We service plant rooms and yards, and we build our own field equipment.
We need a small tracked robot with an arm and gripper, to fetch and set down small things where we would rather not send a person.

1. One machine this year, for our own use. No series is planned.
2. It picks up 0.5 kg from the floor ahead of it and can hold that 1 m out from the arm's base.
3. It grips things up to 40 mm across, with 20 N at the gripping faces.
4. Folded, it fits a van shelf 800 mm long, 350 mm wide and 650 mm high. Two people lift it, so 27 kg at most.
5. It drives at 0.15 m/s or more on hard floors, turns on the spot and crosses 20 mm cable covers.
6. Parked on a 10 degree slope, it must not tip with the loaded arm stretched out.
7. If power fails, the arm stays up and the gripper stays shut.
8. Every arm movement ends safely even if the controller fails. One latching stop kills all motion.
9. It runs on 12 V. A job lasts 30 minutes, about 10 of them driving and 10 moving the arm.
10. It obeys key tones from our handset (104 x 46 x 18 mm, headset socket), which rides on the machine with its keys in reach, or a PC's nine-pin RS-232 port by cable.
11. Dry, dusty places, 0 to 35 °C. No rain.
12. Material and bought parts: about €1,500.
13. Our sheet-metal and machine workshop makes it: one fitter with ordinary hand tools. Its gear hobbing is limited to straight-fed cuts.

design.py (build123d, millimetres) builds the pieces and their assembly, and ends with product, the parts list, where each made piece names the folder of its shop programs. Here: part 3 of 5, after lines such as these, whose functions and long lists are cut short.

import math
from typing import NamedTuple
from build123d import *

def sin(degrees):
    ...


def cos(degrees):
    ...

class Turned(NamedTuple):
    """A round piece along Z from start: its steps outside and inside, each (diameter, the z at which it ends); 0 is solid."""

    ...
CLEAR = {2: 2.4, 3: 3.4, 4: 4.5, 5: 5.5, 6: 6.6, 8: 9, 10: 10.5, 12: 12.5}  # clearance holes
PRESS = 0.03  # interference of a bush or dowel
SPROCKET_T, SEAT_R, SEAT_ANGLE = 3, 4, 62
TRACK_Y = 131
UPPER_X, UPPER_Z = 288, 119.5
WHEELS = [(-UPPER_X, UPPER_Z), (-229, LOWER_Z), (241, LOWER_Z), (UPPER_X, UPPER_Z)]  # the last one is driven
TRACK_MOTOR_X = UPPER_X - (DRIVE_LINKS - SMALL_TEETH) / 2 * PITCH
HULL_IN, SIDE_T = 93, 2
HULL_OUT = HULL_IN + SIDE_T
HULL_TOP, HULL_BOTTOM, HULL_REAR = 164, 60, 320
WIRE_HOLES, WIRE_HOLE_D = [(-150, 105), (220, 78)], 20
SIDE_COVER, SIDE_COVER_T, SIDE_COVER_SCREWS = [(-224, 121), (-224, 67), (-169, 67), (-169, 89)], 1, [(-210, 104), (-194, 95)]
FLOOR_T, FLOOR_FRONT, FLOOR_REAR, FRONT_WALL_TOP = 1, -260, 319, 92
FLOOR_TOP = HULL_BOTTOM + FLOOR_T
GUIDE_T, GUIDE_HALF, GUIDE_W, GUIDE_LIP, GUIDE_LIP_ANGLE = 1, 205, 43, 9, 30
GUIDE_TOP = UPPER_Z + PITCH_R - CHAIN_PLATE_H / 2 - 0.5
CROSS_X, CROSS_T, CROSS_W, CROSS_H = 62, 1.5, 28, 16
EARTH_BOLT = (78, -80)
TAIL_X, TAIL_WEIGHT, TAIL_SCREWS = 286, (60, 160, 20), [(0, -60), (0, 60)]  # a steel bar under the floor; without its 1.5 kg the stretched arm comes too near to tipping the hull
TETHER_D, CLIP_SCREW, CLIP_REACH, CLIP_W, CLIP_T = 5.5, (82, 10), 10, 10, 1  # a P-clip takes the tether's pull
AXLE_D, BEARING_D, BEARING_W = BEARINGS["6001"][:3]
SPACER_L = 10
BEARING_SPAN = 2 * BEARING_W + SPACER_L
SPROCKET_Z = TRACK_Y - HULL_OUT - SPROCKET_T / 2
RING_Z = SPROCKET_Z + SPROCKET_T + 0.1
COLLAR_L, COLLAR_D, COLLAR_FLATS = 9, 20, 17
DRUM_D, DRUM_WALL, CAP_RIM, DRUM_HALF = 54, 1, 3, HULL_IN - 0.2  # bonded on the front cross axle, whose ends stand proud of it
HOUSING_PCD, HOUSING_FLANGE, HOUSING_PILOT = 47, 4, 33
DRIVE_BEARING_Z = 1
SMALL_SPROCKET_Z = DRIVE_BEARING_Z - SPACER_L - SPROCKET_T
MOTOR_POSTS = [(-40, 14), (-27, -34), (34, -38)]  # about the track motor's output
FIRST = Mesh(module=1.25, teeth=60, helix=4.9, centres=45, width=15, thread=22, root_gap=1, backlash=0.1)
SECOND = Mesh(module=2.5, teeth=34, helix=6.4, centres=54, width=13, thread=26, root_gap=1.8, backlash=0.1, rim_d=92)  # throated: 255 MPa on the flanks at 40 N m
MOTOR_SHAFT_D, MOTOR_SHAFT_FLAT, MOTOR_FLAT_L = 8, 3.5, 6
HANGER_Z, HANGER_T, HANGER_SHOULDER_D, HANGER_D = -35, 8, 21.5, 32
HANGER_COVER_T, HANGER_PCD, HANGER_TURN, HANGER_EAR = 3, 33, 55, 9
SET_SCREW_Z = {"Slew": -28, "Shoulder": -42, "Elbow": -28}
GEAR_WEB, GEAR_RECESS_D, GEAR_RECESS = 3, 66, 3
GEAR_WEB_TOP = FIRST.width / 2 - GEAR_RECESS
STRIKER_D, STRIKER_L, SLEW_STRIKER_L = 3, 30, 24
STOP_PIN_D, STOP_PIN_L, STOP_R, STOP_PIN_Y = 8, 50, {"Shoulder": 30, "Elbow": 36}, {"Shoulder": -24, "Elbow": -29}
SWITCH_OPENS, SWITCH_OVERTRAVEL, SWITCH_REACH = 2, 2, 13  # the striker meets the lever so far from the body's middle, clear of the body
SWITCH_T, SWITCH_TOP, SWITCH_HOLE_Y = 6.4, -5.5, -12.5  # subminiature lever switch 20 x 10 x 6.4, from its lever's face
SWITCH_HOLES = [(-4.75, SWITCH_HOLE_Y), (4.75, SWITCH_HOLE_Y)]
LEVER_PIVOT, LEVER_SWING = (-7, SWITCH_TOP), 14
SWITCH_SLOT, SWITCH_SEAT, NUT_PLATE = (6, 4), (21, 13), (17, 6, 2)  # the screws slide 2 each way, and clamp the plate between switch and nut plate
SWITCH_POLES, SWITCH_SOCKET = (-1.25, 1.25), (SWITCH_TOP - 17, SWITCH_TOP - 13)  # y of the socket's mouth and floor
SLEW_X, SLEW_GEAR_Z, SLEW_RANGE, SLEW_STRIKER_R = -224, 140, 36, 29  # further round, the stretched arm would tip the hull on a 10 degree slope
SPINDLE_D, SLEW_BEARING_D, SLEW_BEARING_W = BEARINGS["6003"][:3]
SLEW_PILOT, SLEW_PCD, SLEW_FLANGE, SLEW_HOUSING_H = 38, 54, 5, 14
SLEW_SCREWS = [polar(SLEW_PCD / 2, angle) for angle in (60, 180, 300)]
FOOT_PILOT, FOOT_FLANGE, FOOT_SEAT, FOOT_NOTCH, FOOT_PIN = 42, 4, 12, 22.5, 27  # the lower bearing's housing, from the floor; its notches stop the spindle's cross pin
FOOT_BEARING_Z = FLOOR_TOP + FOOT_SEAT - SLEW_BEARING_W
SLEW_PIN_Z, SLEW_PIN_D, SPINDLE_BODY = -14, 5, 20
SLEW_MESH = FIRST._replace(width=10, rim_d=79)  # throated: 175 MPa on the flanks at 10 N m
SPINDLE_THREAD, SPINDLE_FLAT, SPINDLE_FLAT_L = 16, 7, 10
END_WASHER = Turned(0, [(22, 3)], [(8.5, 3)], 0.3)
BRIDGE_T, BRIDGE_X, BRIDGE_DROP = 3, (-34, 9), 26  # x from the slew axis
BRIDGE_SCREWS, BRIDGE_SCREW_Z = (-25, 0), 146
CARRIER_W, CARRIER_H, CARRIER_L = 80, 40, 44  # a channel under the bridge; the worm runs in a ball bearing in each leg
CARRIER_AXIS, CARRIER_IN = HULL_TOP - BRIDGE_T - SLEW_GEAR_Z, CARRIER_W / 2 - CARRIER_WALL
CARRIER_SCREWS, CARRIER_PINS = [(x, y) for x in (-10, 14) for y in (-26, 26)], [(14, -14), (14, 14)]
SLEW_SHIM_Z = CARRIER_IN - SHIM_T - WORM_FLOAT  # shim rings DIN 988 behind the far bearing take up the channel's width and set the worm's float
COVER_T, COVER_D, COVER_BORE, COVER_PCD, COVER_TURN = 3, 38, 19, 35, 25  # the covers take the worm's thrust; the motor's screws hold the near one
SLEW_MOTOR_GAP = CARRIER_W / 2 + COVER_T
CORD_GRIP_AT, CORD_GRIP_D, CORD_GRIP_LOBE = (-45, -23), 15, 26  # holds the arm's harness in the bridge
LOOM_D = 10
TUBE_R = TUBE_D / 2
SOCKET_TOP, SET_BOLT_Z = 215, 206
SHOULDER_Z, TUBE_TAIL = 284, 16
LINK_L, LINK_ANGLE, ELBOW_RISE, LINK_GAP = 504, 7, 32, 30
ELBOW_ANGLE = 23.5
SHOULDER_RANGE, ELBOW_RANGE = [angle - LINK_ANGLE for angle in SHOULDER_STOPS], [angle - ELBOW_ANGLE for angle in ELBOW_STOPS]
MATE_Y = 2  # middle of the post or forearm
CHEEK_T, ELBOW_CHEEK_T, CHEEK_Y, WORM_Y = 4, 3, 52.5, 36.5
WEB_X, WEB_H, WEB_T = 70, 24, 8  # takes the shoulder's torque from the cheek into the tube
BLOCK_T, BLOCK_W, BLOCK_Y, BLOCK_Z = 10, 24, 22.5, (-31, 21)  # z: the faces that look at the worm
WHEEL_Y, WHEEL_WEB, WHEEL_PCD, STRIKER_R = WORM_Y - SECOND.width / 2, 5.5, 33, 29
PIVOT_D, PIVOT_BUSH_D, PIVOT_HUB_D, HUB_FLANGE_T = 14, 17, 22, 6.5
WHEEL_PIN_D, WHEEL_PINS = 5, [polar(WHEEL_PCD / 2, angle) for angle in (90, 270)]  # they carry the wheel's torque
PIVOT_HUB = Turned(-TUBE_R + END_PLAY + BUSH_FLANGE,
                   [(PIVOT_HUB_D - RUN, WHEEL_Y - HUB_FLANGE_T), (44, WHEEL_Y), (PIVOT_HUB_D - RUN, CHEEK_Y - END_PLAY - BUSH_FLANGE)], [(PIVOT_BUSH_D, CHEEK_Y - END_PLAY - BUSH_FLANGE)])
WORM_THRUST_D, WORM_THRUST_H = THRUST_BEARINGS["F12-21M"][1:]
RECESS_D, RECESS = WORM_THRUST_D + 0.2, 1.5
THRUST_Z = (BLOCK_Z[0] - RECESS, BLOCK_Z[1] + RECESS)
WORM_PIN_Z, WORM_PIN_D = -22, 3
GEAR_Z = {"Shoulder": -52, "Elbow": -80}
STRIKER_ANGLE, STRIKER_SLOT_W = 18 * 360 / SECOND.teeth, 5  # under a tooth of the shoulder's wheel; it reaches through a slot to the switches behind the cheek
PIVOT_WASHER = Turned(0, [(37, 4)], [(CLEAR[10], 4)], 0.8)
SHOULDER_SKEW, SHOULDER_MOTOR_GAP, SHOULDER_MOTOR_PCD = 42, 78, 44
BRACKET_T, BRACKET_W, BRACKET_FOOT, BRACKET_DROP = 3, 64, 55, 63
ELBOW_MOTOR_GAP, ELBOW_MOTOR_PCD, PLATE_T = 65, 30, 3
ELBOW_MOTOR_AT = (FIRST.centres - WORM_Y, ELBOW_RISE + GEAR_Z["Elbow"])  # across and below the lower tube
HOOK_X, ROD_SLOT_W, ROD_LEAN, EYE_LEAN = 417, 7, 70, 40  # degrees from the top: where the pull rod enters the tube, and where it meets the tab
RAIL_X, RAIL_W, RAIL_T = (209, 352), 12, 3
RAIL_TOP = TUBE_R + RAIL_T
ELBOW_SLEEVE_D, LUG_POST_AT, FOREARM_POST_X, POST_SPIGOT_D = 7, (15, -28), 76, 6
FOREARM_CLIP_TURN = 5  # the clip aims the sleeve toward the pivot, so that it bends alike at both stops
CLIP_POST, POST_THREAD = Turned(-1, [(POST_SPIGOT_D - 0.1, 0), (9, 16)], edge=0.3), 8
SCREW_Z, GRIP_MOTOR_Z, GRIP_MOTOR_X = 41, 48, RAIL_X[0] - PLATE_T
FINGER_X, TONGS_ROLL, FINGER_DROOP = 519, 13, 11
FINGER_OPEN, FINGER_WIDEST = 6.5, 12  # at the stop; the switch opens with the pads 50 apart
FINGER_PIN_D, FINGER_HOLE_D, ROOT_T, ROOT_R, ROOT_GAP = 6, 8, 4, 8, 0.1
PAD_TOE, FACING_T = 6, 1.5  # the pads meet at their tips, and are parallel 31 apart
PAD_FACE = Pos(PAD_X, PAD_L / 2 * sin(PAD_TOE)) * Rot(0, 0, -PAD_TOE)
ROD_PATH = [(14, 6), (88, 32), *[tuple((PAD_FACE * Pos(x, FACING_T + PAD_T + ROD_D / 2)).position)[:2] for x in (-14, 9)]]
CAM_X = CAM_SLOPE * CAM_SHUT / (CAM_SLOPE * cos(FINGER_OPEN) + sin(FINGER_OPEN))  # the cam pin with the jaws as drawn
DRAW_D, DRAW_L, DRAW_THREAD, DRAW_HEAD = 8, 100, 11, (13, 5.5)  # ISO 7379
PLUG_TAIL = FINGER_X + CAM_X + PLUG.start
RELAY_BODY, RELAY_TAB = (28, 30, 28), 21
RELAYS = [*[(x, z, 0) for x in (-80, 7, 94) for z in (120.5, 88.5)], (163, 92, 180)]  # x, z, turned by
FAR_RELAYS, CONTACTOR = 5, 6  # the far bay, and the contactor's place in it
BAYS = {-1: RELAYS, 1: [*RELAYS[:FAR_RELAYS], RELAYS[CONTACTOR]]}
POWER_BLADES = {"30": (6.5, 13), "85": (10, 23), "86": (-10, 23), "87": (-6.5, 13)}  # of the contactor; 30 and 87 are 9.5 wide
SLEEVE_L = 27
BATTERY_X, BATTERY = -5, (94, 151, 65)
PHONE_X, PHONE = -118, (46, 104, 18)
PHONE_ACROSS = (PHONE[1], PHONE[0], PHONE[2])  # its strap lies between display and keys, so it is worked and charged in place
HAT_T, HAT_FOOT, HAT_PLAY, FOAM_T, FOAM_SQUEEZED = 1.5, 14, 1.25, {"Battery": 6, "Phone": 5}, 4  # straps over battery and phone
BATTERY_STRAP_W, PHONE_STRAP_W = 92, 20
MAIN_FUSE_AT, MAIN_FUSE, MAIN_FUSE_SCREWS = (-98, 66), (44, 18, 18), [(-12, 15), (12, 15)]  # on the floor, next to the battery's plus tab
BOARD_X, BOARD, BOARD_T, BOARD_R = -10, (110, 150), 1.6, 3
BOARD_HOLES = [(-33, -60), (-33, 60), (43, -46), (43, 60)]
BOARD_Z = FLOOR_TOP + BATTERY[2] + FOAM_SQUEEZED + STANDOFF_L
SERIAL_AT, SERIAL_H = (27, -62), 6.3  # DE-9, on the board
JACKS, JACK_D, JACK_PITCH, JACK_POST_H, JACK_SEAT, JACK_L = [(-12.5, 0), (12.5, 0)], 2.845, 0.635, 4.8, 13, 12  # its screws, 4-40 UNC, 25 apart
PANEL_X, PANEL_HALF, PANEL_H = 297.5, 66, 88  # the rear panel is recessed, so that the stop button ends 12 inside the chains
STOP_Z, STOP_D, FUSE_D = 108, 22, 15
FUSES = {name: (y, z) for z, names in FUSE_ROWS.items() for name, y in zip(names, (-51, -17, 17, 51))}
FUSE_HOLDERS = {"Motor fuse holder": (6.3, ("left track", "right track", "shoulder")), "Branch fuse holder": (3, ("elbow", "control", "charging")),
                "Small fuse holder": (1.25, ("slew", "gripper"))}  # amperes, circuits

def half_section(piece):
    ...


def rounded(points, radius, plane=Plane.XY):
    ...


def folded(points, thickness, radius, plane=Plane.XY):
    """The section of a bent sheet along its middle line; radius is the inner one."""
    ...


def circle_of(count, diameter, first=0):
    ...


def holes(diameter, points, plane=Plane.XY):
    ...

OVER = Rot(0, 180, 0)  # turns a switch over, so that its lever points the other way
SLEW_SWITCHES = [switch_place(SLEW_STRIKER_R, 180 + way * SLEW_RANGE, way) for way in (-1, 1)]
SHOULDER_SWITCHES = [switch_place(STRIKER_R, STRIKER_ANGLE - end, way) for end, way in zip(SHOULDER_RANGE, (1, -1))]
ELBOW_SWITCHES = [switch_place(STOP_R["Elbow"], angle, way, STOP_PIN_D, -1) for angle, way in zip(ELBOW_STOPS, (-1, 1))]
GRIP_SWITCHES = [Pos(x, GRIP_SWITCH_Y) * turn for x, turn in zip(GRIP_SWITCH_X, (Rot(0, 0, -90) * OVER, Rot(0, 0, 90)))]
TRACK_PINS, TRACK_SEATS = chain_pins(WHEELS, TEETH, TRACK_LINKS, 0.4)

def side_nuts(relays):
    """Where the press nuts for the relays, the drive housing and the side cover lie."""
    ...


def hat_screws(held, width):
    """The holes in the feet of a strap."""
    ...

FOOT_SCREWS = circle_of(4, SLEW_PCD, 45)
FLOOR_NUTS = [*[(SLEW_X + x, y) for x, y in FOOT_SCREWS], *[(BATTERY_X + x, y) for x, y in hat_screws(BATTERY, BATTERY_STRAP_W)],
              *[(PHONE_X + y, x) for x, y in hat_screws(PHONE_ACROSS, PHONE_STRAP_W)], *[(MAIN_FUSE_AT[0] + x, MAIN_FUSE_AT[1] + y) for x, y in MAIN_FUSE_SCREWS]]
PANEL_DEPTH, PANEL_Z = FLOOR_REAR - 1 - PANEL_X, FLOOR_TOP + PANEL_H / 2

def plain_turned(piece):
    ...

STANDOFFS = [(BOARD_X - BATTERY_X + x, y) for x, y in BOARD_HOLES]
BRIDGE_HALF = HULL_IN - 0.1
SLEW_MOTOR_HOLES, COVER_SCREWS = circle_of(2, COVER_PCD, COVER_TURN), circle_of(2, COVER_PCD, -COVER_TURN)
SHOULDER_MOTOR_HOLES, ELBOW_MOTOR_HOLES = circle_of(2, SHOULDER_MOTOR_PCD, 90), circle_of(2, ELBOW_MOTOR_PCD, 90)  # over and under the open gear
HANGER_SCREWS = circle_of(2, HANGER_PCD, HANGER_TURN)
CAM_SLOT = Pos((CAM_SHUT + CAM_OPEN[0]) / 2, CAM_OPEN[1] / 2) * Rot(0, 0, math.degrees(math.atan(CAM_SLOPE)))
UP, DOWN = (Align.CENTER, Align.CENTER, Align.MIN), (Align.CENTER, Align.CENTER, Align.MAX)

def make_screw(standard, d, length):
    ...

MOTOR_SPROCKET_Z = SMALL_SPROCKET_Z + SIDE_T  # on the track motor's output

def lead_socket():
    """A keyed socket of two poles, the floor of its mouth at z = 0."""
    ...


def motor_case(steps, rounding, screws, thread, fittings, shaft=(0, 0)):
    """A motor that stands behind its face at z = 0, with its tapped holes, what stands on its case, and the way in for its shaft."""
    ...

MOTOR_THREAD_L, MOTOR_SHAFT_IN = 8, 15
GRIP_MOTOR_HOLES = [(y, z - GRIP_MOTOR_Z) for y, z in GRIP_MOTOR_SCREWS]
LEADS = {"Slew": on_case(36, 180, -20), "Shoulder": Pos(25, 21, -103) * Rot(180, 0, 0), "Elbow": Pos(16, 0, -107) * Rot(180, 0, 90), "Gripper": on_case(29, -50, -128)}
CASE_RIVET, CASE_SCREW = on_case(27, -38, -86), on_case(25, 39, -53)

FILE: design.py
def make_elbow_motor():
    fittings = [LEADS["Elbow"] * lead_socket(), CASE_SCREW * make_screw("ISO7045", 2, 2)]
    return motor_case(Turned(-112, [(18, -104), (51, -36), (50, -34), (51, -22), (53, -12), (44, 0)], edge=3), None, ELBOW_MOTOR_HOLES, 3, fittings)


def make_gripper_motor():
    fittings = [LEADS["Gripper"] * lead_socket(), CASE_RIVET * plain_turned(Turned(-1, [(5, 1.7)], edge=0.9))]
    return motor_case(Turned(-138, [(20, -134), (55, -128), (53, -126), (55, -124), (54, -123), (55, -36), (36, 0)], edge=4), None, GRIP_MOTOR_HOLES, 4, fittings, (0, SCREW_Z - GRIP_MOTOR_Z))


def make_motor_shaft(face, driven, set_screw):
    """From a motor's face into the driven piece, with a flat toward -X that is closed at both ends."""
    with BuildPart() as shaft:
        revolve(half_section(Turned(-MOTOR_SHAFT_IN, [(MOTOR_SHAFT_D - 0.02, driven.inside[0][1] - 0.5 - face)])), Axis.Z)
        with Locations((-MOTOR_SHAFT_FLAT - 2, 0, set_screw - face)):
            Box(4, 10, MOTOR_FLAT_L, mode=Mode.SUBTRACT)
    return shaft.part


def make_limit_switch():
    (mouth, floor), bottom = SWITCH_SOCKET, SWITCH_TOP - 10
    with BuildPart() as switch:
        with Locations((0, (SWITCH_TOP + bottom) / 2)):
            Box(20, SWITCH_TOP - bottom, SWITCH_T)
        with Locations((0, (mouth + bottom) / 2)):
            Box(8, bottom - mouth, SWITCH_T)
        with Locations((0, (mouth + floor) / 2)):
            Box(6, floor - mouth, 4, mode=Mode.SUBTRACT)
            with Locations((0, 0, 2.5)):
                Box(1.5, floor - mouth, 2, mode=Mode.SUBTRACT)  # keyway
        with Locations(*SWITCH_HOLES):
            Hole(CLEAR[2] / 2)
    return switch.part


def make_switch_lever():
    with BuildPart() as lever:
        extrude(folded([(-9.5, SWITCH_TOP + 0.15), (LEVER_PIVOT[0], SWITCH_TOP + 0.15), (SWITCH_REACH - 3, -0.15), (SWITCH_REACH + 3, -0.15)], 0.3, 0.5), amount=1.8, both=True)
    return lever.part


def blade_width(blades, name):
    return 9.5 if blades is POWER_BLADES and name in ("30", "87") else 6.3


def make_relay(blades):
    with BuildPart() as relay:
        Box(*RELAY_BODY, align=UP)
        fillet(relay.edges().filter_by(Axis.X) + relay.edges().filter_by(Axis.X, reverse=True).group_by(Axis.X)[-1], 2)
        with BuildSketch():
            with Locations(((RELAY_TAB + 10) / 2, 0)):
                SlotCenterToCenter(RELAY_TAB - 10, 14)
            add(holes(CLEAR[4], [(RELAY_TAB, 0)]), mode=Mode.SUBTRACT)
        extrude(amount=2)
        for name, (y, z) in blades.items():
            with Locations((-RELAY_BODY[0] / 2 - 5.5, y, z)):
                Box(11, blade_width(blades, name), 0.8)
    return relay.part


def make_relay_terminals(blades):
    face = -RELAY_BODY[0] / 2
    with BuildPart() as plug:
        with Locations((face - 1, 0, 18)):
            Box(2, 26, 12)
        for name, (y, z) in blades.items():
            with BuildSketch(Plane.YZ.offset(face)):
                with Locations((y, z)):
                    RectangleRounded(blade_width(blades, name) + 2.3, 5, 1)
            extrude(amount=-SLEEVE_L)
            with Locations((face - 6, y, z)):
                Box(12, blade_width(blades, name), 0.8 - PRESS, mode=Mode.SUBTRACT)
    return plug.part


BATTERY_TABS = {"+": (60, 10), "-": (60, 55)}  # y, z on the lid, which looks forward


def make_battery():
    with BuildPart() as battery:
        Box(*BATTERY, align=UP)
        fillet(battery.edges().filter_by(Axis.X), 3)
        with Locations(*[(-BATTERY[0] / 2 - 3, y, z) for y, z in BATTERY_TABS.values()]):
            Box(6, 6.3, 0.8)
    return battery.part


def make_phone():
    with BuildPart() as phone:
        with BuildSketch():
            RectangleRounded(*PHONE[:2], 8)
        extrude(amount=PHONE[2])
        fillet(phone.edges().group_by(Axis.Z)[-1], 2)
        with Locations((0, 28, PHONE[2])):
            Box(32, 28, 1, mode=Mode.SUBTRACT)  # display
        with Locations((0, -30, PHONE[2])):
            with GridLocations(11, 7, 3, 4):
                Box(9, 5, 1.6)  # keys
    return phone.part


def make_foam(length, width, thickness):
    with BuildPart() as foam:
        Box(length, width, thickness, align=UP)
    return foam.part


def make_grommet():
    return plain_turned(Turned(-2, [(WIRE_HOLE_D + 5, 0), (WIRE_HOLE_D, SIDE_T), (WIRE_HOLE_D + 5, SIDE_T + 2)], [(WIRE_HOLE_D - 4, SIDE_T + 2)], 0.8))


def make_cord_grip():
    return plain_turned(Turned(-BRIDGE_T - 3, [(CORD_GRIP_D + 1.2, -BRIDGE_T), (CORD_GRIP_D, 0), (CORD_GRIP_D + 3, 3)], [(LOOM_D, 3)], 0.5))


def make_stop_button():
    return plain_turned(Turned(-40, [(19, -14), (STOP_D, 0), (29, 5), (16, 12), (32, 21)], edge=1))


def make_fuse_holder():
    return plain_turned(Turned(-38, [(12, -12), (FUSE_D, 0), (19, 3), (15, 14)], edge=0.8))


def make_main_fuse_holder():
    with BuildPart() as holder:
        Box(*MAIN_FUSE, align=UP)
        fillet(holder.edges().group_by(Axis.Z)[-1], 2)
        with BuildSketch():
            with Locations(*[(x, y - 4) for x, y in MAIN_FUSE_SCREWS]):
                SlotCenterToCenter(8, 10, rotation=90)
            add(holes(CLEAR[4], MAIN_FUSE_SCREWS), mode=Mode.SUBTRACT)
        extrude(amount=2)
    return holder.part


def clip_ring(cable_d):
    return -CLIP_REACH, cable_d / 2 + CLIP_T


def make_clip(cable_d):
    """Its screw at the origin; the cable runs along Y."""
    with BuildPart() as clip:
        with BuildSketch(Plane.XZ):
            with Locations((-CLIP_REACH, 0)):
                Rectangle(CLIP_REACH + 5, 2 * CLIP_T, align=Align.MIN)
            with Locations(clip_ring(cable_d)):
                Circle(cable_d / 2 + CLIP_T)
                Circle(cable_d / 2 - 0.1, mode=Mode.SUBTRACT)
        extrude(amount=CLIP_W / 2, both=True)
        Hole(CLEAR[4] / 2)
    return clip.part


def d_shell(grow, plane):
    """The shell of a DE-9 connector (IEC 60807-3)."""
    return rounded([(-8.9 - grow, 4 + grow), (-7.5 - grow, -4 - grow), (7.5 + grow, -4 - grow), (8.9 + grow, 4 + grow)], 2 + grow, plane)


def make_serial_socket():
    with BuildPart() as socket:
        Box(31, 12.5, SERIAL_H, align=UP)
        extrude(d_shell(0, Plane.XY.offset(SERIAL_H)), amount=6, dir=(0, 0, 1))
        extrude(holes(4.8, JACKS, Plane.XY.offset(SERIAL_H)), amount=JACK_POST_H)
        extrude(holes(JACK_D, JACKS, Plane.XY.offset(SERIAL_H)), amount=JACK_POST_H, mode=Mode.SUBTRACT)
    return socket.part


def serial_hood():
    with BuildPart() as hood:
        half = [(16.5, 0), (16.5, JACK_SEAT), (12, 15), (12, 33), (10.5, 35), (10.5, 42), (12.5, 43), (12.5, 52)]
        extrude(rounded([*half, *[(-x, z) for x, z in half[::-1]]], 0.6, Plane.XZ), amount=8, both=True)
        with Locations((0, 0, 52)):
            Cylinder(5.5, 3, align=UP)
        with Locations(*[Plane.XZ.offset(8).location * Pos(x, 38.5) for x in (-6.5, 6.5)]):
            Cylinder(3, 3, mode=Mode.SUBTRACT)
            Cylinder(2.2, 3)  # cord clamp screws
        extrude(holes(5.6, JACKS, Plane.XY.offset(JACK_SEAT)), amount=40, mode=Mode.SUBTRACT)
    return hood.part


def make_jack_screw():
    with BuildPart() as screw:
        revolve(half_section(Turned(-JACK_L, [(JACK_D, 0), (4.8, 5)], edge=0.3)), Axis.Z)
        with Locations((0, 0, 5)):
            Box(6, 0.8, 2, mode=Mode.SUBTRACT)
    return screw.part


def make_serial_plug():
    """The male end, on the robot."""
    with BuildPart() as plug:
        add(serial_hood())
        extrude(d_shell(-PRESS / 2, Plane.XY), amount=6.2, dir=(0, 0, 1), mode=Mode.SUBTRACT)
        extrude(holes(5.2, JACKS), amount=JACK_POST_H + 0.2, mode=Mode.SUBTRACT)
        extrude(holes(3.1, JACKS), amount=JACK_SEAT, mode=Mode.SUBTRACT)
    return plug.part


def make_pc_plug():
    """The female end, for a PC's COM port."""
    with BuildPart() as plug:
        add(serial_hood())
        extrude(d_shell(0, Plane.XY), amount=6, dir=(0, 0, -1))
        with Locations(*[(*at, JACK_SEAT) for at in JACKS]):
            add(make_jack_screw())
    return plug.part


# ---------------------------------------------------------------- where each copy goes, in the order of fitting

PLACES, BODIES, JOINS, JOINTS, LOOPS, COUPLES, STOPS, LEVERS, ORDER = {}, {"hull": []}, [], [], [], [], [], [], []
HERE = Location()
SIDES = {"left": -1, "right": 1}
SLEW = Pos(SLEW_X, 0, 0)
SHOULDER = Pos(SLEW_X, -MATE_Y, SHOULDER_Z) * Rot(0, -LINK_ANGLE, 0)  # also the lower link's axes
ELBOW = SHOULDER * Pos(LINK_L, 0, ELBOW_RISE) * Rot(0, 0, 180)
FOREARM = ELBOW * Pos(0, MATE_Y, 0) * Rot(0, -ELBOW_ANGLE, 0)
TONGS = FOREARM * Pos(FINGER_X, 0, 0) * Rot(TONGS_ROLL, 0, 0)
FLIP = Rot(180, 0, 0)
PANEL = Plane((PANEL_X, 0, PANEL_Z), x_dir=(0, 0, -1), z_dir=(1, 0, 0)).location
IN, OUT = (0, 0, -1), (0, 0, 1)


def point(place, *local):
    return list((place * Pos(*local or (0, 0, 0))).position)


def towards(place, local=OUT):
    return list((place * Pos(*local)).position - place.position)


def up(z):
    return Pos(0, 0, z)


def along_x(x, y=0, z=0):
    return Pos(x, y, z) * Plane.YZ.location


def along_y(y, angle=0):
    return Plane((0, y, 0), x_dir=(cos(angle), 0, sin(angle)), z_dir=(0, 1, 0)).location


def upright(y):
    """For a plate that is drawn in x and z: its face toward +y lies at y."""
    return Plane.XZ.offset(-y).location


def on_side(side, x, z, angle=0):
    """On a side plate's outer face, looking outward."""
    return Plane((x, side * HULL_OUT, z), x_dir=(cos(angle), 0, sin(angle)), z_dir=(0, side, 0)).location


def copy_of(piece, body, place):
    PLACES.setdefault(piece, []).append(place)
    name = f"{piece}-{len(PLACES[piece])}"
    BODIES.setdefault(body, []).append(name)
    return name


def put(steps, copies, place, way=OUT, travel=30, path=None, **words):
    """One step of the order; way and path are in the axes of place."""
    move = {"path": [towards(place, leg) for leg in path]} if path else {} if "in_place" in words else {"from": towards(place, way), "travel": travel}
    steps.append({"put": copies, **move, **words})


def fit(steps, piece, body, place, way=OUT, travel=30, join=None, to=(), **words):
    name = copy_of(piece, body, place)
    put(steps, [name], place, way, travel, **words)
    JOINS.extend([name, other, join] for other in ([to] if isinstance(to, str) else to))
    return name


def fit_all(steps, piece, body, place, points, travel=20):
    names = [copy_of(piece, body, place * Pos(*at)) for at in points]
    put(steps, names, place, OUT, travel)
    return names


def fit_group(steps, name, group, place, way=OUT, travel=60, **words):
    steps.append({"group": name, "steps": group})
    put(steps, ["@" + name], place, way, travel, **words)


def fit_bearing(steps, size, inner, outer, place, way, seat=None, shaft=None):
    """A ball bearing, pressed into a seat or onto a shaft; with neither it is a slip fit between shoulders."""
    rings = [copy_of(f"Bearing {size} inner", inner, place), copy_of(f"Bearing {size} outer", outer, place)]
    put(steps, rings, place, way, 20)
    JOINS.extend([ring, tight, "press"] for ring, tight in zip(rings, (shaft, seat)) if tight)


def fit_thrust_bearing(steps, size, still, turning, place, **move):
    put(steps, [copy_of(f"Bearing {size} seat", still, place), copy_of(f"Bearing {size} runner", turning, place)], place, **move)


def lever_turn(pivot, striker, striker_d):
    """How far a striker that lies on a lever has turned it."""
    x, y, _ = (pivot.inverse() * striker).position
    return math.degrees(math.atan2(x, y) - math.acos((striker_d / 2 - SWITCH_TOP) / math.hypot(x, y)))


def fit_switches(steps, body, joint, striker, parked=None):
    """Each is screwed through its slots to a nut plate, and set on the finished robot. parked: place and diameter of a striker that lies on the first lever."""
    face, thickness, _ = SWITCH_PLATES[joint]
    for end, at in zip(("low", "high"), SWITCHES[joint]):
        seat = at if Plane(at).z_dir.dot(Plane(face).z_dir) * thickness > 0 else at * OVER
        name, pivot = f"{joint.lower()} {end} lever", at * Pos(*LEVER_PIVOT)
        turn = lever_turn(pivot, *parked) if parked and end == "low" else 0
        put(steps, [copy_of("Nut plate", body, seat * up(-SWITCH_T / 2 - abs(thickness) - NUT_PLATE[2]))], at, NUT_PLATE_WAYS[joint], 25)
        switch, lever = copy_of("Limit switch", body, at), copy_of("Switch lever", name, pivot * Rot(0, 0, -turn) * Pos(*LEVER_PIVOT).inverse())
        put(steps, [switch, lever], seat, OUT, 10)
        fit_all(steps, "Screw M2x12", body, seat * up(SWITCH_T / 2), SWITCH_HOLES, 14)
        hinge(name, body, name, pivot, IN, range=[-turn, LEVER_SWING - turn])
        LEVERS.append({"joint": name, "between": [lever, striker], "toward": -1})


def stop(joint, ends, *between):
    STOPS.extend({"joint": joint, "at": end, "between": list(between)} for end in ends)


def fit_press_nuts(steps, sheet, face, points):
    JOINS.extend([nut, sheet, "press"] for nut in fit_all(steps, "Press nut M4", "hull", face, points, 6))


def hinge(name, on, moves, place, axis=OUT, **words):
    JOINTS.append({"name": name, "type": "hinge", "on": on, "moves": moves, "at": point(place), "axis": towards(place, axis), **words})


SLEW_MESH_AT = Plane((SLEW_X + FIRST.centres, 0, SLEW_GEAR_Z), x_dir=(-1, 0, 0), z_dir=(0, 1, 0)).location
SHOULDER_MESH = SHOULDER * Pos(SECOND.centres, WORM_Y, GEAR_Z["Shoulder"]) * Rot(0, 0, -SHOULDER_SKEW) * Plane((FIRST.centres, 0, 0), x_dir=(-1, 0, 0), z_dir=(0, 1, 0)).location
ELBOW_MESH = SHOULDER * Plane((LINK_L - SECOND.centres, *ELBOW_MOTOR_AT), x_dir=(0, -1, 0), z_dir=(1, 0, 0)).location
MOTOR_FACES = {"Slew": SLEW_MESH_AT * up(-SLEW_MOTOR_GAP), "Shoulder": SHOULDER_MESH * up(-SHOULDER_MOTOR_GAP), "Elbow": ELBOW_MESH * up(-ELBOW_MOTOR_GAP),
               "Gripper": FOREARM * along_x(GRIP_MOTOR_X, 0, GRIP_MOTOR_Z)}
# The face on which each pair of switches lies, the plate's thickness (negative if they lie under that face), and their places
SWITCH_PLATES = {"Slew": (SLEW * up(HULL_TOP - BRIDGE_T), -BRIDGE_T, SLEW_SWITCHES), "Shoulder": (SHOULDER * upright(CHEEK_Y + CHEEK_T), -CHEEK_T, SHOULDER_SWITCHES),
                 "Elbow": (ELBOW * upright(-TUBE_R - CHEEK_T), CHEEK_T, ELBOW_SWITCHES), "Gripper": (FOREARM * up(RAIL_TOP), RAIL_T, GRIP_SWITCHES)}
SWITCHES = {joint: [face * up(math.copysign(SWITCH_T / 2, thickness)) * at for at in places] for joint, (face, thickness, places) in SWITCH_PLATES.items()}
NUT_PLATE_WAYS = {"Slew": (0, -1, 0), "Shoulder": (-1, 0, 0), "Elbow": (1, 0, 0), "Gripper": (-1, 0, 0)}
CHEEKS_T = {"Shoulder": CHEEK_T, "Elbow": ELBOW_CHEEK_T}
LUG_POST = ELBOW * upright(-TUBE_R - CHEEK_T) * Pos(*LUG_POST_AT)
FOREARM_POST = FOREARM * upright(-TUBE_R) * Pos(FOREARM_POST_X, 0) * Rot(0, 0, FOREARM_CLIP_TURN - 90)
ELBOW_CLIPS = {"lower link": LUG_POST * up(CLIP_POST.end + 2 * CLIP_T) * FLIP, "forearm": FOREARM_POST * up(CLIP_POST.end)}


def fit_hull():
    steps, plates = [], []
    floor = fit(steps, "Floor tray", "hull", HERE)
    fit_press_nuts(steps, floor, up(HULL_BOTTOM) * FLIP, [(x, -y) for x, y in FLOOR_NUTS])
    for name, side in SIDES.items():
        nutted = []
        plates.append(fit(nutted, "Side plate", "hull", upright(max(side * HULL_IN, side * HULL_OUT)), join="weld", to=floor))  # stitch welds, MIG
        fit_press_nuts(nutted, plates[-1], on_side(side, 0, 0) * up(-SIDE_T) * FLIP, [(x, side * z) for x, z in side_nuts(BAYS[side])])
        fit_group(steps, f"{name} side", nutted, HERE, (0, side, 0), 30)
    fit(steps, "Rear panel", "hull", PANEL, join="weld", to=[floor, *plates])
    member = fit(steps, "Cross member", "hull", HERE, join="weld", to=plates)
    fit_press_nuts(steps, member, Pos(*CLIP_SCREW, HULL_TOP - CROSS_T) * FLIP, [(0, 0)])
    for side, plate in zip(SIDES.values(), plates):
        fit(steps, "Chain guide", "hull", Pos(0, side * (HULL_OUT + GUIDE_W / 2), GUIDE_TOP - GUIDE_T / 2), (0, side, 0), join="weld", to=plate)
    ORDER.extend(steps)
    earth = Pos(*EARTH_BOLT, HULL_TOP)
    fit(ORDER, "Washer M6", "hull", earth)
    fit(ORDER, "Bolt M6x12", "hull", earth * up(1.6))
    fit(ORDER, "Thin nut M6", "hull", earth * up(-CROSS_T) * FLIP, path=[(0, 0, 10), (30, 0, 0), (0, 0, -40)])
    fit(ORDER, "Tail weight", "hull", Pos(TAIL_X, 0, HULL_BOTTOM), IN)
    fit_all(ORDER, "Screw M6x12", "hull", Pos(TAIL_X, 0, FLOOR_TOP), TAIL_SCREWS)
    for side, plate in zip(SIDES.values(), plates):
        for x, z in WIRE_HOLES:
            fit(ORDER, "Grommet", "hull", on_side(side, x, z) * up(-SIDE_T), travel=10, join="snap", to=plate)
        fit(ORDER, "Side cover", "hull", upright(side * HULL_OUT + SIDE_COVER_T * (side > 0)), (0, 0, -side), 10)
        fit_all(ORDER, "Screw M4x6", "hull", on_side(side, 0, 0) * up(SIDE_COVER_T), [(x, -side * z) for x, z in SIDE_COVER_SCREWS], 10)


def fit_cross_axles():
    """The front one lies in the drum, by which it is held while the idler axles are tightened to 40 N m."""
    for piece, (x, z) in zip(("Cross axle", "Rear axle"), WHEELS[1:3]):
        fit(ORDER, piece, "hull", Pos(x, 0, z) * along_y(0), (0, 1, 0))
    axis, steps = Pos(-UPPER_X, 0, UPPER_Z) * along_y(0), []
    axle = fit(steps, "Cross axle", "hull", axis)
    cap = fit(steps, "Drum cap", "hull", axis * up(-DRUM_HALF), IN, 15, join="glue", to=axle)
    drum = fit(steps, "Front drum", "hull", axis, travel=190, join="glue", to=cap)
    fit(steps, "Drum cap", "hull", axis * FLIP * up(-DRUM_HALF), IN, 15, join="glue", to=[axle, drum])
    fit_group(ORDER, "drum", steps, HERE, (-1, 0, 0), 70)


def fit_sprocket(steps, body, place, hub):
    sprocket = fit(steps, "Sprocket", body, place * up(SPROCKET_Z), travel=10)
    fit(steps, "Snap ring", body, place * up(RING_Z), travel=8, join="snap", to=hub)
    return sprocket


def fit_track(name, side):
    sprockets, track = {}, f"{name} track"
    for where, (x, z), seat in zip(("front idler", "front roller", "rear roller"), WHEELS, TRACK_SEATS):
        axle, wheel, body, steps = on_side(side, x, z), on_side(side, x, z, seat), f"{name} {where}", []
        fit(ORDER, "Idler axle", "hull", axle)
        hub = fit(steps, "Idler hub", body, wheel)
        fit_bearing(steps, "6001", "hull", body, axle * up(COLLAR_L), IN, hub)
        fit(steps, "Bearing spacer", "hull", axle * up(COLLAR_L + BEARING_W))
        fit_bearing(steps, "6001", "hull", body, axle * up(COLLAR_L + BEARING_W + SPACER_L), OUT, hub)
        sprockets[body] = fit_sprocket(steps, body, wheel, hub)
        fit_group(ORDER, body, steps, axle, travel=50)
        fit(ORDER, "Nut M12", "hull", axle * up(COLLAR_L + BEARING_SPAN))
        hinge(body, "hull", body, axle, (0, 0, -side))

    seat, wheel, steps = on_side(side, *WHEELS[-1]), on_side(side, *WHEELS[-1], TRACK_SEATS[-1]), []
    housing = fit(steps, "Drive housing", "hull", seat)
    fit_bearing(steps, "6001", track, "hull", seat * up(DRIVE_BEARING_Z), IN, housing)
    fit(steps, "Bearing spacer", track, seat * up(DRIVE_BEARING_Z + BEARING_W))
    fit_bearing(steps, "6001", track, "hull", seat * up(DRIVE_BEARING_Z + BEARING_W + SPACER_L), OUT, housing)
    fit_group(ORDER, f"{name} housing", steps, seat, travel=20)
    fit_all(ORDER, "Screw M4x8", "hull", seat * up(HOUSING_FLANGE), circle_of(3, HOUSING_PCD))
    shaft = fit(ORDER, "Drive shaft", track, wheel, travel=60)
    driver = fit_sprocket(ORDER, track, wheel, shaft)
    fit(ORDER, "Bearing spacer", track, seat * up(DRIVE_BEARING_Z - SPACER_L), IN)
    driven = copy_of("Small sprocket", track, wheel * up(SMALL_SPROCKET_Z))
    put(ORDER, [driven], HERE, path=[(0, -side * 15, 0), (0, 0, 80)])
    fit(ORDER, "Washer M8", track, wheel * up(SMALL_SPROCKET_Z) * FLIP)
    fit(ORDER, "Lock nut M8", track, wheel * up(SMALL_SPROCKET_Z - 1.6) * FLIP)
    hinge(track, "hull", track, seat, (0, 0, -side))

    output, rotor, steps = on_side(side, TRACK_MOTOR_X, UPPER_Z, TRACK_SEATS[-1]) * up(-SIDE_T), f"{name} motor", []
    motor = [copy_of(f"{name.capitalize()} track motor", "hull", Pos(TRACK_MOTOR_X, 0, UPPER_Z) * upright(side * HULL_IN)), copy_of("Track motor output", rotor, output)]
    put(steps, motor, output)
    pinion = fit(steps, "Small sprocket", rotor, output * up(MOTOR_SPROCKET_Z))
    fit(steps, "Thin nut M8", rotor, output * up(MOTOR_SPROCKET_Z + SPROCKET_T))
    fit_group(ORDER, rotor, steps, HERE, path=[(0, -side * 8, 0), (48, 0, 0), (0, 0, 120)])
    fit_all(ORDER, "Screw M6x12", "hull", on_side(side, TRACK_MOTOR_X, UPPER_Z), [(x, -side * z) for x, z in MOTOR_POSTS])
    hinge(rotor, "hull", rotor, output, (0, 0, -side))

    short = fit(ORDER, "Drive chain", "hull", upright(side * (HULL_OUT + SMALL_SPROCKET_Z + SPROCKET_T / 2)), in_place="wound")
    long = fit(ORDER, "Track chain", "hull", upright(side * TRACK_Y), in_place="wound")
    COUPLES.append({"follows": rotor, "drive": track, "between": [pinion, driven], "belt": short})
    COUPLES.extend({"follows": body, "drive": track, "between": [sprocket, driver], "belt": long} for body, sprocket in sprockets.items())
    return {"joint": track, "by": motor, "rated": 5, "peak": 20, "speed": 300}


def fit_motor(steps, joint, carrier, mesh, gap, screws=None):
    """A motor, pushed into its worm and locked there; screws that are given hold it first. mesh: Z along the motor's shaft, X toward the gear."""
    rotor = f"{joint.lower()} motor"
    motor = [copy_of(f"{joint} motor", carrier, MOTOR_FACES[joint]), copy_of(f"{joint} motor shaft", rotor, MOTOR_FACES[joint])]
    put(steps, motor, mesh, IN, gap)
    if screws:
        fit_all(steps, *screws)
    fit(steps, "Set screw M4x4", rotor, mesh * Pos(-MOTOR_SHAFT_FLAT - 4, 0, SET_SCREW_Z[joint]) * Rot(0, -90, 0), travel=8)
    hinge(rotor, carrier, rotor, mesh)
    return motor


def fit_slew_drive(steps):
    """The worm in its carrier, with the motor: slid into mesh under the bridge, screwed and pinned."""
    drive, mesh, deck = [], SLEW_MESH_AT, SLEW * Pos(FIRST.centres, 0, HULL_TOP)
    carrier = fit(drive, "Worm carrier", "hull", deck * up(-BRIDGE_T) * FLIP)
    worm = fit(drive, "Slew worm", "slew motor", mesh, travel=90)
    fit(drive, "Shim rings", "slew motor", mesh * up(SLEW_SHIM_Z))
    for end in (FLIP, HERE):
        fit_bearing(drive, "6901", "slew motor", "hull", mesh * end * up(CARRIER_IN), OUT)
        fit(drive, "Bearing cover", "hull", mesh * end * up(CARRIER_W / 2) * Rot(0, 0, -COVER_TURN), travel=10)
    fit_all(drive, "Screw M4x8", "hull", mesh * up(SLEW_MOTOR_GAP), COVER_SCREWS, 12)
    motor = fit_motor(drive, "Slew", "hull", mesh, SLEW_MOTOR_GAP)
    fit_all(drive, "Screw M4x16", "hull", mesh * up(-CARRIER_IN), SLEW_MOTOR_HOLES, 17)
    fit_group(steps, "slew drive", drive, HERE, (1, 0, 0))
    fit_all(steps, "Screw M4x8", "hull", deck, CARRIER_SCREWS)
    for at in CARRIER_PINS:
        fit(steps, "Spring pin 5x12", "hull", deck * Pos(*at, -12), join="press", to=["Bridge-1", carrier])
    return worm, motor

def fit_slew():
    steps, top, floor = [], SLEW * up(HULL_TOP), SLEW * up(FLOOR_TOP)
    foot = fit(steps, "Foot housing", "hull", floor)
    fit_bearing(steps, "6003", "turret", "hull", SLEW * up(FOOT_BEARING_Z), IN, foot)
    fit_group(ORDER, "foot", steps, HERE, travel=110)
    fit_all(ORDER, "Screw M4x8", "hull", floor * up(FOOT_FLANGE), FOOT_SCREWS)

    steps, geared, level = [], [], SLEW * up(SLEW_GEAR_Z)
    spindle = fit(geared, "Spindle", "turret", SLEW)
    gear = fit(geared, "Slew gear", "turret", level, travel=110)
    fit(geared, "Spring pin 5x28", "turret", level * along_x(-14, 0, SLEW_PIN_Z), IN, join="press", to=[gear, spindle])
    striker = fit(geared, "Dowel 3x24", "turret", level * Pos(-SLEW_STRIKER_R, 0, -SLEW_MESH.width / 2 - 1), join="press", to=gear)
    pin = fit(geared, "Dowel 8x50", "turret", floor * up(FOOT_PIN) * along_y(-STOP_PIN_L / 2), travel=50, join="press", to=spindle)
    bridge = fit(steps, "Bridge", "hull", top)
    fit_press_nuts(steps, bridge, top * up(-BRIDGE_T) * FLIP, SLEW_SCREWS)
    for side in SIDES.values():
        fit_press_nuts(steps, bridge, on_side(side, SLEW_X, BRIDGE_SCREW_Z) * up(BRIDGE_HALF - BRIDGE_T - HULL_OUT) * FLIP, [(x, 0) for x in BRIDGE_SCREWS])
    fit(steps, "Cord grip", "hull", top * Pos(*CORD_GRIP_AT), travel=10, join="snap", to=bridge)
    fit_switches(steps, "hull", "Slew", striker)
    housing = fit(steps, "Slew housing", "hull", top)
    fit_bearing(steps, "6003", "turret", "hull", top * up(SLEW_HOUSING_H - SLEW_BEARING_W), OUT, housing)
    fit_all(steps, "Screw M4x10", "hull", top * up(SLEW_FLANGE), SLEW_SCREWS)
    fit_group(steps, "spindle", geared, HERE, IN, 100)
    worm, motor = fit_slew_drive(steps)
    fit_group(ORDER, "slewing unit", steps, HERE, travel=130)
    for side in SIDES.values():
        fit_all(ORDER, "Screw M4x8", "hull", on_side(side, SLEW_X, BRIDGE_SCREW_Z), [(x, 0) for x in BRIDGE_SCREWS])
    under = SLEW * up(FOOT_BEARING_Z) * FLIP
    fit(ORDER, "End washer", "turret", under)
    fit(ORDER, "Screw M8x16", "turret", under * up(END_WASHER.end))
    hinge("slew", "hull", "turret", top, range=[-SLEW_RANGE, SLEW_RANGE])
    stop("slew", (-SLEW_RANGE, SLEW_RANGE), pin, foot)
    COUPLES.append({"follows": "slew motor", "drive": "slew", "ratio": -FIRST.teeth, "between": [worm, gear]})
    return {"joint": "slew", "by": motor, "rated": 10, "peak": 30, "speed": 15}


def fit_electrics():
    fuse = Pos(*MAIN_FUSE_AT, FLOOR_TOP)
    fit(ORDER, "Fuse holder", "hull", fuse, travel=110)
    fit_all(ORDER, "Screw M4x6", "hull", fuse * up(2), MAIN_FUSE_SCREWS)
    for piece, x, held, width, turn in (("Battery", BATTERY_X, BATTERY, BATTERY_STRAP_W, 0), ("Phone", PHONE_X, PHONE_ACROSS, PHONE_STRAP_W, 90)):
        lying = fit(ORDER, piece, "hull", Pos(x, 0, FLOOR_TOP), travel=110)
        floor, steps = Pos(x, 0, FLOOR_TOP) * Rot(0, 0, turn), []
        strap = fit(steps, f"{piece} strap", "hull", floor)
        if piece == "Battery":
            for at in STANDOFFS:
                fit(steps, "Standoff M3x18", "hull", floor * Pos(*at, held[2] + FOAM_SQUEEZED), IN, join="press", to=strap)
        fit(steps, f"{piece} pad", "hull", floor * up(held[2] + FOAM_SQUEEZED - FOAM_T[piece]), IN, 70, join="glue", to=[strap, lying] if piece == "Phone" else strap)
        fit_group(ORDER, f"{piece.lower()} strap", steps, HERE, travel=110)
        fit_all(ORDER, "Screw M4x6", "hull", floor * up(HAT_T), hat_screws(held, width))
    deck, steps = Pos(BOARD_X, 0, BOARD_Z), []
    board = fit(steps, "Control board", "hull", deck)
    socket = fit(steps, "Serial socket", "hull", deck * Pos(*SERIAL_AT, BOARD_T), join="solder", to=board)
    fit_group(ORDER, "board", steps, HERE, travel=30)
    fit_all(ORDER, "Screw M3x6", "hull", deck * up(BOARD_T), BOARD_HOLES)
    plug = deck * Pos(*SERIAL_AT, BOARD_T + SERIAL_H)
    fit(ORDER, "Serial plug", "hull", plug, join="press", to=socket)
    fit_all(ORDER, "Jack screw", "hull", plug * up(JACK_SEAT), JACKS, 60)
    clip = Pos(*CLIP_SCREW, HULL_TOP)
    fit(ORDER, "Tether clip", "hull", clip)
    fit(ORDER, "Screw M4x6", "hull", clip * up(2 * CLIP_T))
    fuses = [(piece, "Fuse holder nut", *FUSES[circuit]) for piece, (_, circuits) in FUSE_HOLDERS.items() for circuit in circuits]
    for piece, nut, y, z in [("Stop button", "Stop button nut", 0, STOP_Z), *fuses]:
        wall = along_x(PANEL_X + FLOOR_T / 2, y, z)
        fit(ORDER, piece, "hull", wall, travel=50)
        fit(ORDER, nut, "hull", wall * up(-FLOOR_T) * FLIP, travel=42)
    for side, relays in BAYS.items():
        for at in relays:
            piece, place, steps = "Contactor" if (side, at) == (1, RELAYS[CONTACTOR]) else "Relay", on_side(side, *at), []
            relay = fit(steps, piece, "hull", place)
            fit(steps, f"{piece} terminals", "hull", place, (-1, 0, 0), 15, join="press", to=relay)
            fit_group(ORDER, relay.lower(), steps, place, travel=50)
            fit(ORDER, "Screw M4x6", "hull", place * Pos(RELAY_TAB, 0, 2), travel=10)


def fit_hub(steps, place, body, carrier, stop_at):
    """The stop pin's sleeve and the hub, which are welded through the post or forearm."""
    sleeve = fit(steps, "Stop sleeve", body, stop_at * along_y(0), travel=45, join="weld", to=carrier)
    return fit(steps, "Pivot hub", body, place * along_y(0, STRIKER_ANGLE), travel=60, join="weld", to=carrier), sleeve


def fit_wheel(steps, place, body, hub):
    seat = place * along_y(WHEEL_Y, STRIKER_ANGLE)
    fit(steps, "Pivot bush", body, place * along_y(PIVOT_HUB.end), join="press", to=hub)
    fit(steps, "Pivot bush", body, place * along_y(PIVOT_HUB.start) * FLIP, join="press", to=hub)
    wheel = fit(steps, "Worm wheel", body, seat)
    fit_all(steps, "Screw M5x12", body, seat * up(WHEEL_WEB), circle_of(4, WHEEL_PCD, 45))
    for at in WHEEL_PINS:
        fit(steps, "Spring pin 5x12", body, seat * Pos(*at, -HUB_FLANGE_T), join="press", to=[wheel, hub])
    return wheel


def fit_pivot(place, joint):
    fit(ORDER, "Pivot pin", "lower link", place * along_y(0), IN, 130)
    fit(ORDER, "Pivot washer", "lower link", place * along_y(CHEEK_Y + CHEEKS_T[joint]), travel=50)
    fit(ORDER, "Nut M10", "lower link", place * along_y(CHEEK_Y + CHEEKS_T[joint] + PIVOT_WASHER.end), travel=50)


def fit_post():
    steps = []
    socket = fit(steps, "Post socket", "turret", SLEW)
    post = fit(steps, "Post tube", "turret", SLEW, join="weld", to=socket)
    fit(steps, "Tube cap", "turret", SLEW * up(SHOULDER_Z + TUBE_TAIL), travel=10, join="weld", to=post)
    stop_at = SLEW * up(SHOULDER_Z - STOP_R["Shoulder"])
    hub, sleeve = fit_hub(steps, SHOULDER, "turret", post, stop_at)
    wheel = fit_wheel(steps, SHOULDER, "turret", hub)
    pin = fit(steps, "Dowel 8x50", "turret", stop_at * along_y(STOP_PIN_Y["Shoulder"] - MATE_Y), IN, 55, join="press", to=sleeve)
    stop("shoulder", SHOULDER_RANGE, pin, "Shoulder lug-1")
    fit_group(ORDER, "post", steps, HERE)
    fit(ORDER, "Bolt M8x35", "turret", SLEW * Pos(-SPINDLE_FLAT - 35, 0, SET_BOLT_Z) * Rot(0, -90, 0))
    return wheel


def fit_link_frame(steps, body):
    """Tacked in a fixture with mandrels through both pivots and all worm axes, then welded; every seat is reamed, bored or faced afterwards, from the pivots."""
    blocks = {}
    link = fit(steps, "Lower tube", body, SHOULDER)
    web = fit(steps, "Shoulder web", body, SHOULDER * along_x(WEB_X), IN, 50, join="weld", to=link)
    for joint, place in (("Shoulder", SHOULDER), ("Elbow", ELBOW)):
        fit(steps, f"{joint} lug", body, place * upright(-TUBE_R), join="weld", to=link)
        worm = place * Pos(SECOND.centres, WORM_Y)
        low = fit(steps, "Elbow block", body, worm * up(BLOCK_Z[0] - BLOCK_T), (0, 1, 0), join="weld", to=link) if joint == "Elbow" else None
        plate = fit(steps, f"{joint} cheek", body, place * upright(CHEEK_Y + CHEEKS_T[joint]), IN, join="weld", to=low or web)
        low = low or fit(steps, "Worm block", body, worm * up(BLOCK_Z[0] - BLOCK_T), IN, join="weld", to=plate)
        blocks[joint] = low, fit(steps, "Worm block", body, worm * up(BLOCK_Z[1] + BLOCK_T) * OVER, IN, join="weld", to=plate)
    fit(steps, "Clip post", body, LUG_POST, travel=10, join="weld", to="Elbow lug-1")
    bracket = fit(steps, "Motor bracket", body, MOTOR_FACES["Shoulder"] * Plane(origin=(0, 0, 0), x_dir=(-1, 0, 0), z_dir=(0, 1, 0)).location, IN, join="weld", to=[link, "Shoulder lug-1"])
    fit(steps, "Worm hanger", body, SHOULDER_MESH * up(HANGER_Z), (0, -1, 0), join="weld", to=bracket)
    fit(steps, "Elbow motor plate", body, SHOULDER * along_x(LINK_L - SECOND.centres - ELBOW_MOTOR_GAP), (0, -1, 0), join="weld", to=link)
    hanger = fit(steps, "Hanger", body, SHOULDER * along_x(LINK_L - LINK_GAP), join="weld", to=link)
    fit(steps, "Small bush", body, SHOULDER * along_x(LINK_L - LINK_GAP, *ELBOW_MOTOR_AT) * FLIP, travel=10, join="press", to=hanger)
    return blocks


def fit_worm_shaft(steps, joint, place, body, blocks):
    axis, shaft = place * Pos(SECOND.centres, WORM_Y) * Rot(0, 0, 180), f"{joint.lower()} worm"
    faces = (axis * up(THRUST_Z[0]), axis * up(THRUST_Z[1]) * FLIP)
    for block, face in zip(blocks, faces):
        fit(steps, "Bush", body, face * up(RECESS - BLOCK_T) * FLIP, travel=14, join="press", to=block)
    for face in faces:
        fit_thrust_bearing(steps, "F12-21M", body, shaft, face, path=[(0, 0, 2 * RECESS), (30, 0, 0)])
    fit(steps, "Shim rings", shaft, faces[0] * up(WORM_THRUST_H), (1, 0, 0))
    worm = fit(steps, "Joint worm", shaft, axis, (1, 0, 0), 50)
    spindle = fit(steps, f"{joint} shaft", shaft, axis, IN, 90)
    fit(steps, "Spring pin 3x16", shaft, axis * along_x(-8, 0, WORM_PIN_Z), join="press", to=[worm, spindle])
    gear = fit(steps, "Open gear", shaft, axis * up(GEAR_Z[joint]), IN)
    under = axis * up(GEAR_Z[joint] + GEAR_WEB_TOP - GEAR_WEB) * FLIP
    fit(steps, "Washer M8", shaft, under)
    fit(steps, "Lock nut M8", shaft, under * up(1.6))
    hinge(shaft, body, shaft, axis)
    return worm, gear


def fit_shoulder_motor(gear):
    """The worm is wound in along the open gear's teeth and its bearing shut in. The set screw comes last, so that the armature keeps its own place."""
    steps, body, rotor, mesh = [], "lower link", "shoulder motor", SHOULDER_MESH
    worm = fit(steps, "Motor worm", rotor, mesh)
    fit_bearing(steps, "6802", rotor, body, mesh * up(HANGER_Z), IN, shaft=worm)
    fit(steps, "Worm ring", rotor, mesh * up(HANGER_Z) * FLIP, travel=14, join="snap", to=worm)
    fit_group(ORDER, rotor, steps, mesh, IN, SHOULDER_MOTOR_GAP + 20, lead=FIRST.lead, at=point(mesh))
    fit(ORDER, "Hanger cover", body, mesh * up(HANGER_Z - HANGER_COVER_T), path=[(0, 0, -15), (0, -50, 0)])
    fit_all(ORDER, "Screw M3x12", body, mesh * up(HANGER_Z + HANGER_T), HANGER_SCREWS, 14)
    COUPLES.append({"follows": rotor, "drive": "shoulder worm", "ratio": -FIRST.teeth, "between": [worm, gear]})
    return fit_motor(ORDER, "Shoulder", body, mesh, SHOULDER_MOTOR_GAP, ("Screw M5x8", body, MOTOR_FACES["Shoulder"] * up(BRACKET_T), SHOULDER_MOTOR_HOLES, 12))


def fit_elbow_motor(gear):
    """The motor gets its worm on the bench, and that is wound in along the open gear's teeth."""
    steps, body, rotor, mesh = [], "lower link", "elbow motor", ELBOW_MESH
    worm = fit(steps, "Tailed worm", rotor, mesh)
    motor = fit_motor(steps, "Elbow", body, mesh, ELBOW_MOTOR_GAP)
    fit_group(ORDER, rotor, steps, mesh, IN, ELBOW_MOTOR_GAP + 40, lead=FIRST.lead, at=point(mesh))
    fit_all(ORDER, "Screw M3x8", body, MOTOR_FACES["Elbow"] * up(PLATE_T), ELBOW_MOTOR_HOLES, 12)
    COUPLES.append({"follows": rotor, "drive": "elbow worm", "ratio": FIRST.teeth, "between": [worm, gear]})
    return motor


def fit_lower_link(wheel):
    steps, body = [], "lower link"
    blocks = fit_link_frame(steps, body)
    worms, gears = zip(*[fit_worm_shaft(steps, joint, place, body, blocks[joint]) for joint, place in (("Shoulder", SHOULDER), ("Elbow", ELBOW))])
    fit_group(ORDER, body, steps, SHOULDER, (1, 0, 0), 120)
    fit_pivot(SHOULDER, "Shoulder")
    striker = fit(ORDER, "Dowel 3x30", "turret", SHOULDER * along_y(WHEEL_Y + 1, STRIKER_ANGLE) * Pos(STRIKER_R, 0), join="press", to=wheel)
    fit_switches(ORDER, body, "Shoulder", striker, (PLACES["Dowel 3x30"][-1], STRIKER_D))
    motors = [fit_shoulder_motor(gears[0]), fit_elbow_motor(gears[1])]
    hinge("shoulder", "turret", body, SHOULDER, (0, -1, 0), range=SHOULDER_RANGE)
    # The board cuts either motor off at the current that gives twice the rated torque
    return worms, [{"joint": joint, "by": motor, "rated": rated, "peak": 2 * rated, "speed": 9} for joint, motor, rated in zip(("shoulder", "elbow"), motors, (40, 15))]


def fit_tongs(steps):
    """Both fingers on the plug's cam pin are pinned in the nose, and get the carriage and its spring from behind; all slide into the sleeve together."""
    tongs = []
    plug = fit(tongs, "Plug", "plug", TONGS * along_x(CAM_X))
    for name, half, droop in (("left finger", TONGS, FINGER_DROOP), ("right finger", TONGS * FLIP, -FINGER_DROOP)):
        finger, welded = half * Rot(0, 0, FINGER_OPEN), []
        rod_plane = finger * Pos(ROD_PATH[0][0], 0) * Rot(0, droop, 0) * Pos(-ROD_PATH[0][0], 0)
        root = fit(welded, "Finger root", name, finger * up(ROOT_GAP))
        rod = fit(welded, "Finger rod", name, rod_plane, (0, 0, -1), join="weld", to=root)
        pad = fit(welded, "Pad", name, rod_plane * PAD_FACE * along_y(FACING_T), IN, join="weld", to=rod)
        fit(welded, "Pad facing", name, rod_plane * PAD_FACE * along_y(0), IN, join="glue", to=pad)
        fit(welded, "Finger spacer", name, finger * up(ROOT_GAP), join="press", to=root)
        fit_group(tongs, name, welded, half, (0, 1, 0), 40)
        hinge(name, "forearm", name, half, range=[-FINGER_OPEN, FINGER_WIDEST - FINGER_OPEN])
        LOOPS.append({"between": [name, "plug"], "type": "slot", "at": point(TONGS, CAM_X, 0, 0), "axis": towards(TONGS), "along": towards(finger * CAM_SLOT, (1, 0, 0))})
    fit(tongs, "Dowel 5x32", "plug", TONGS * Pos(CAM_X, 0, -16), travel=40, join="press", to=plug)
    nose = fit(tongs, "Nose", "forearm", FOREARM, (-1, 0, 0), 115)
    fit(tongs, "Dowel 6x50", "forearm", TONGS * up(-22), travel=50, join="press", to=nose)
    tail = FOREARM * Plane((PLUG_TAIL, 0, 0), x_dir=(0, sin(ROD_LEAN), cos(ROD_LEAN)), z_dir=(1, 0, 0)).location
    fit(tongs, "Carriage", "slider", tail, IN)
    fit(tongs, "Grip spring", "slider", tail * up(-DRAW_L), IN)
    fit(tongs, "Shoulder screw", "plug", tail * FLIP, travel=120)
    fit_group(steps, "tongs", tongs, TONGS, (1, 0, 0), 230)
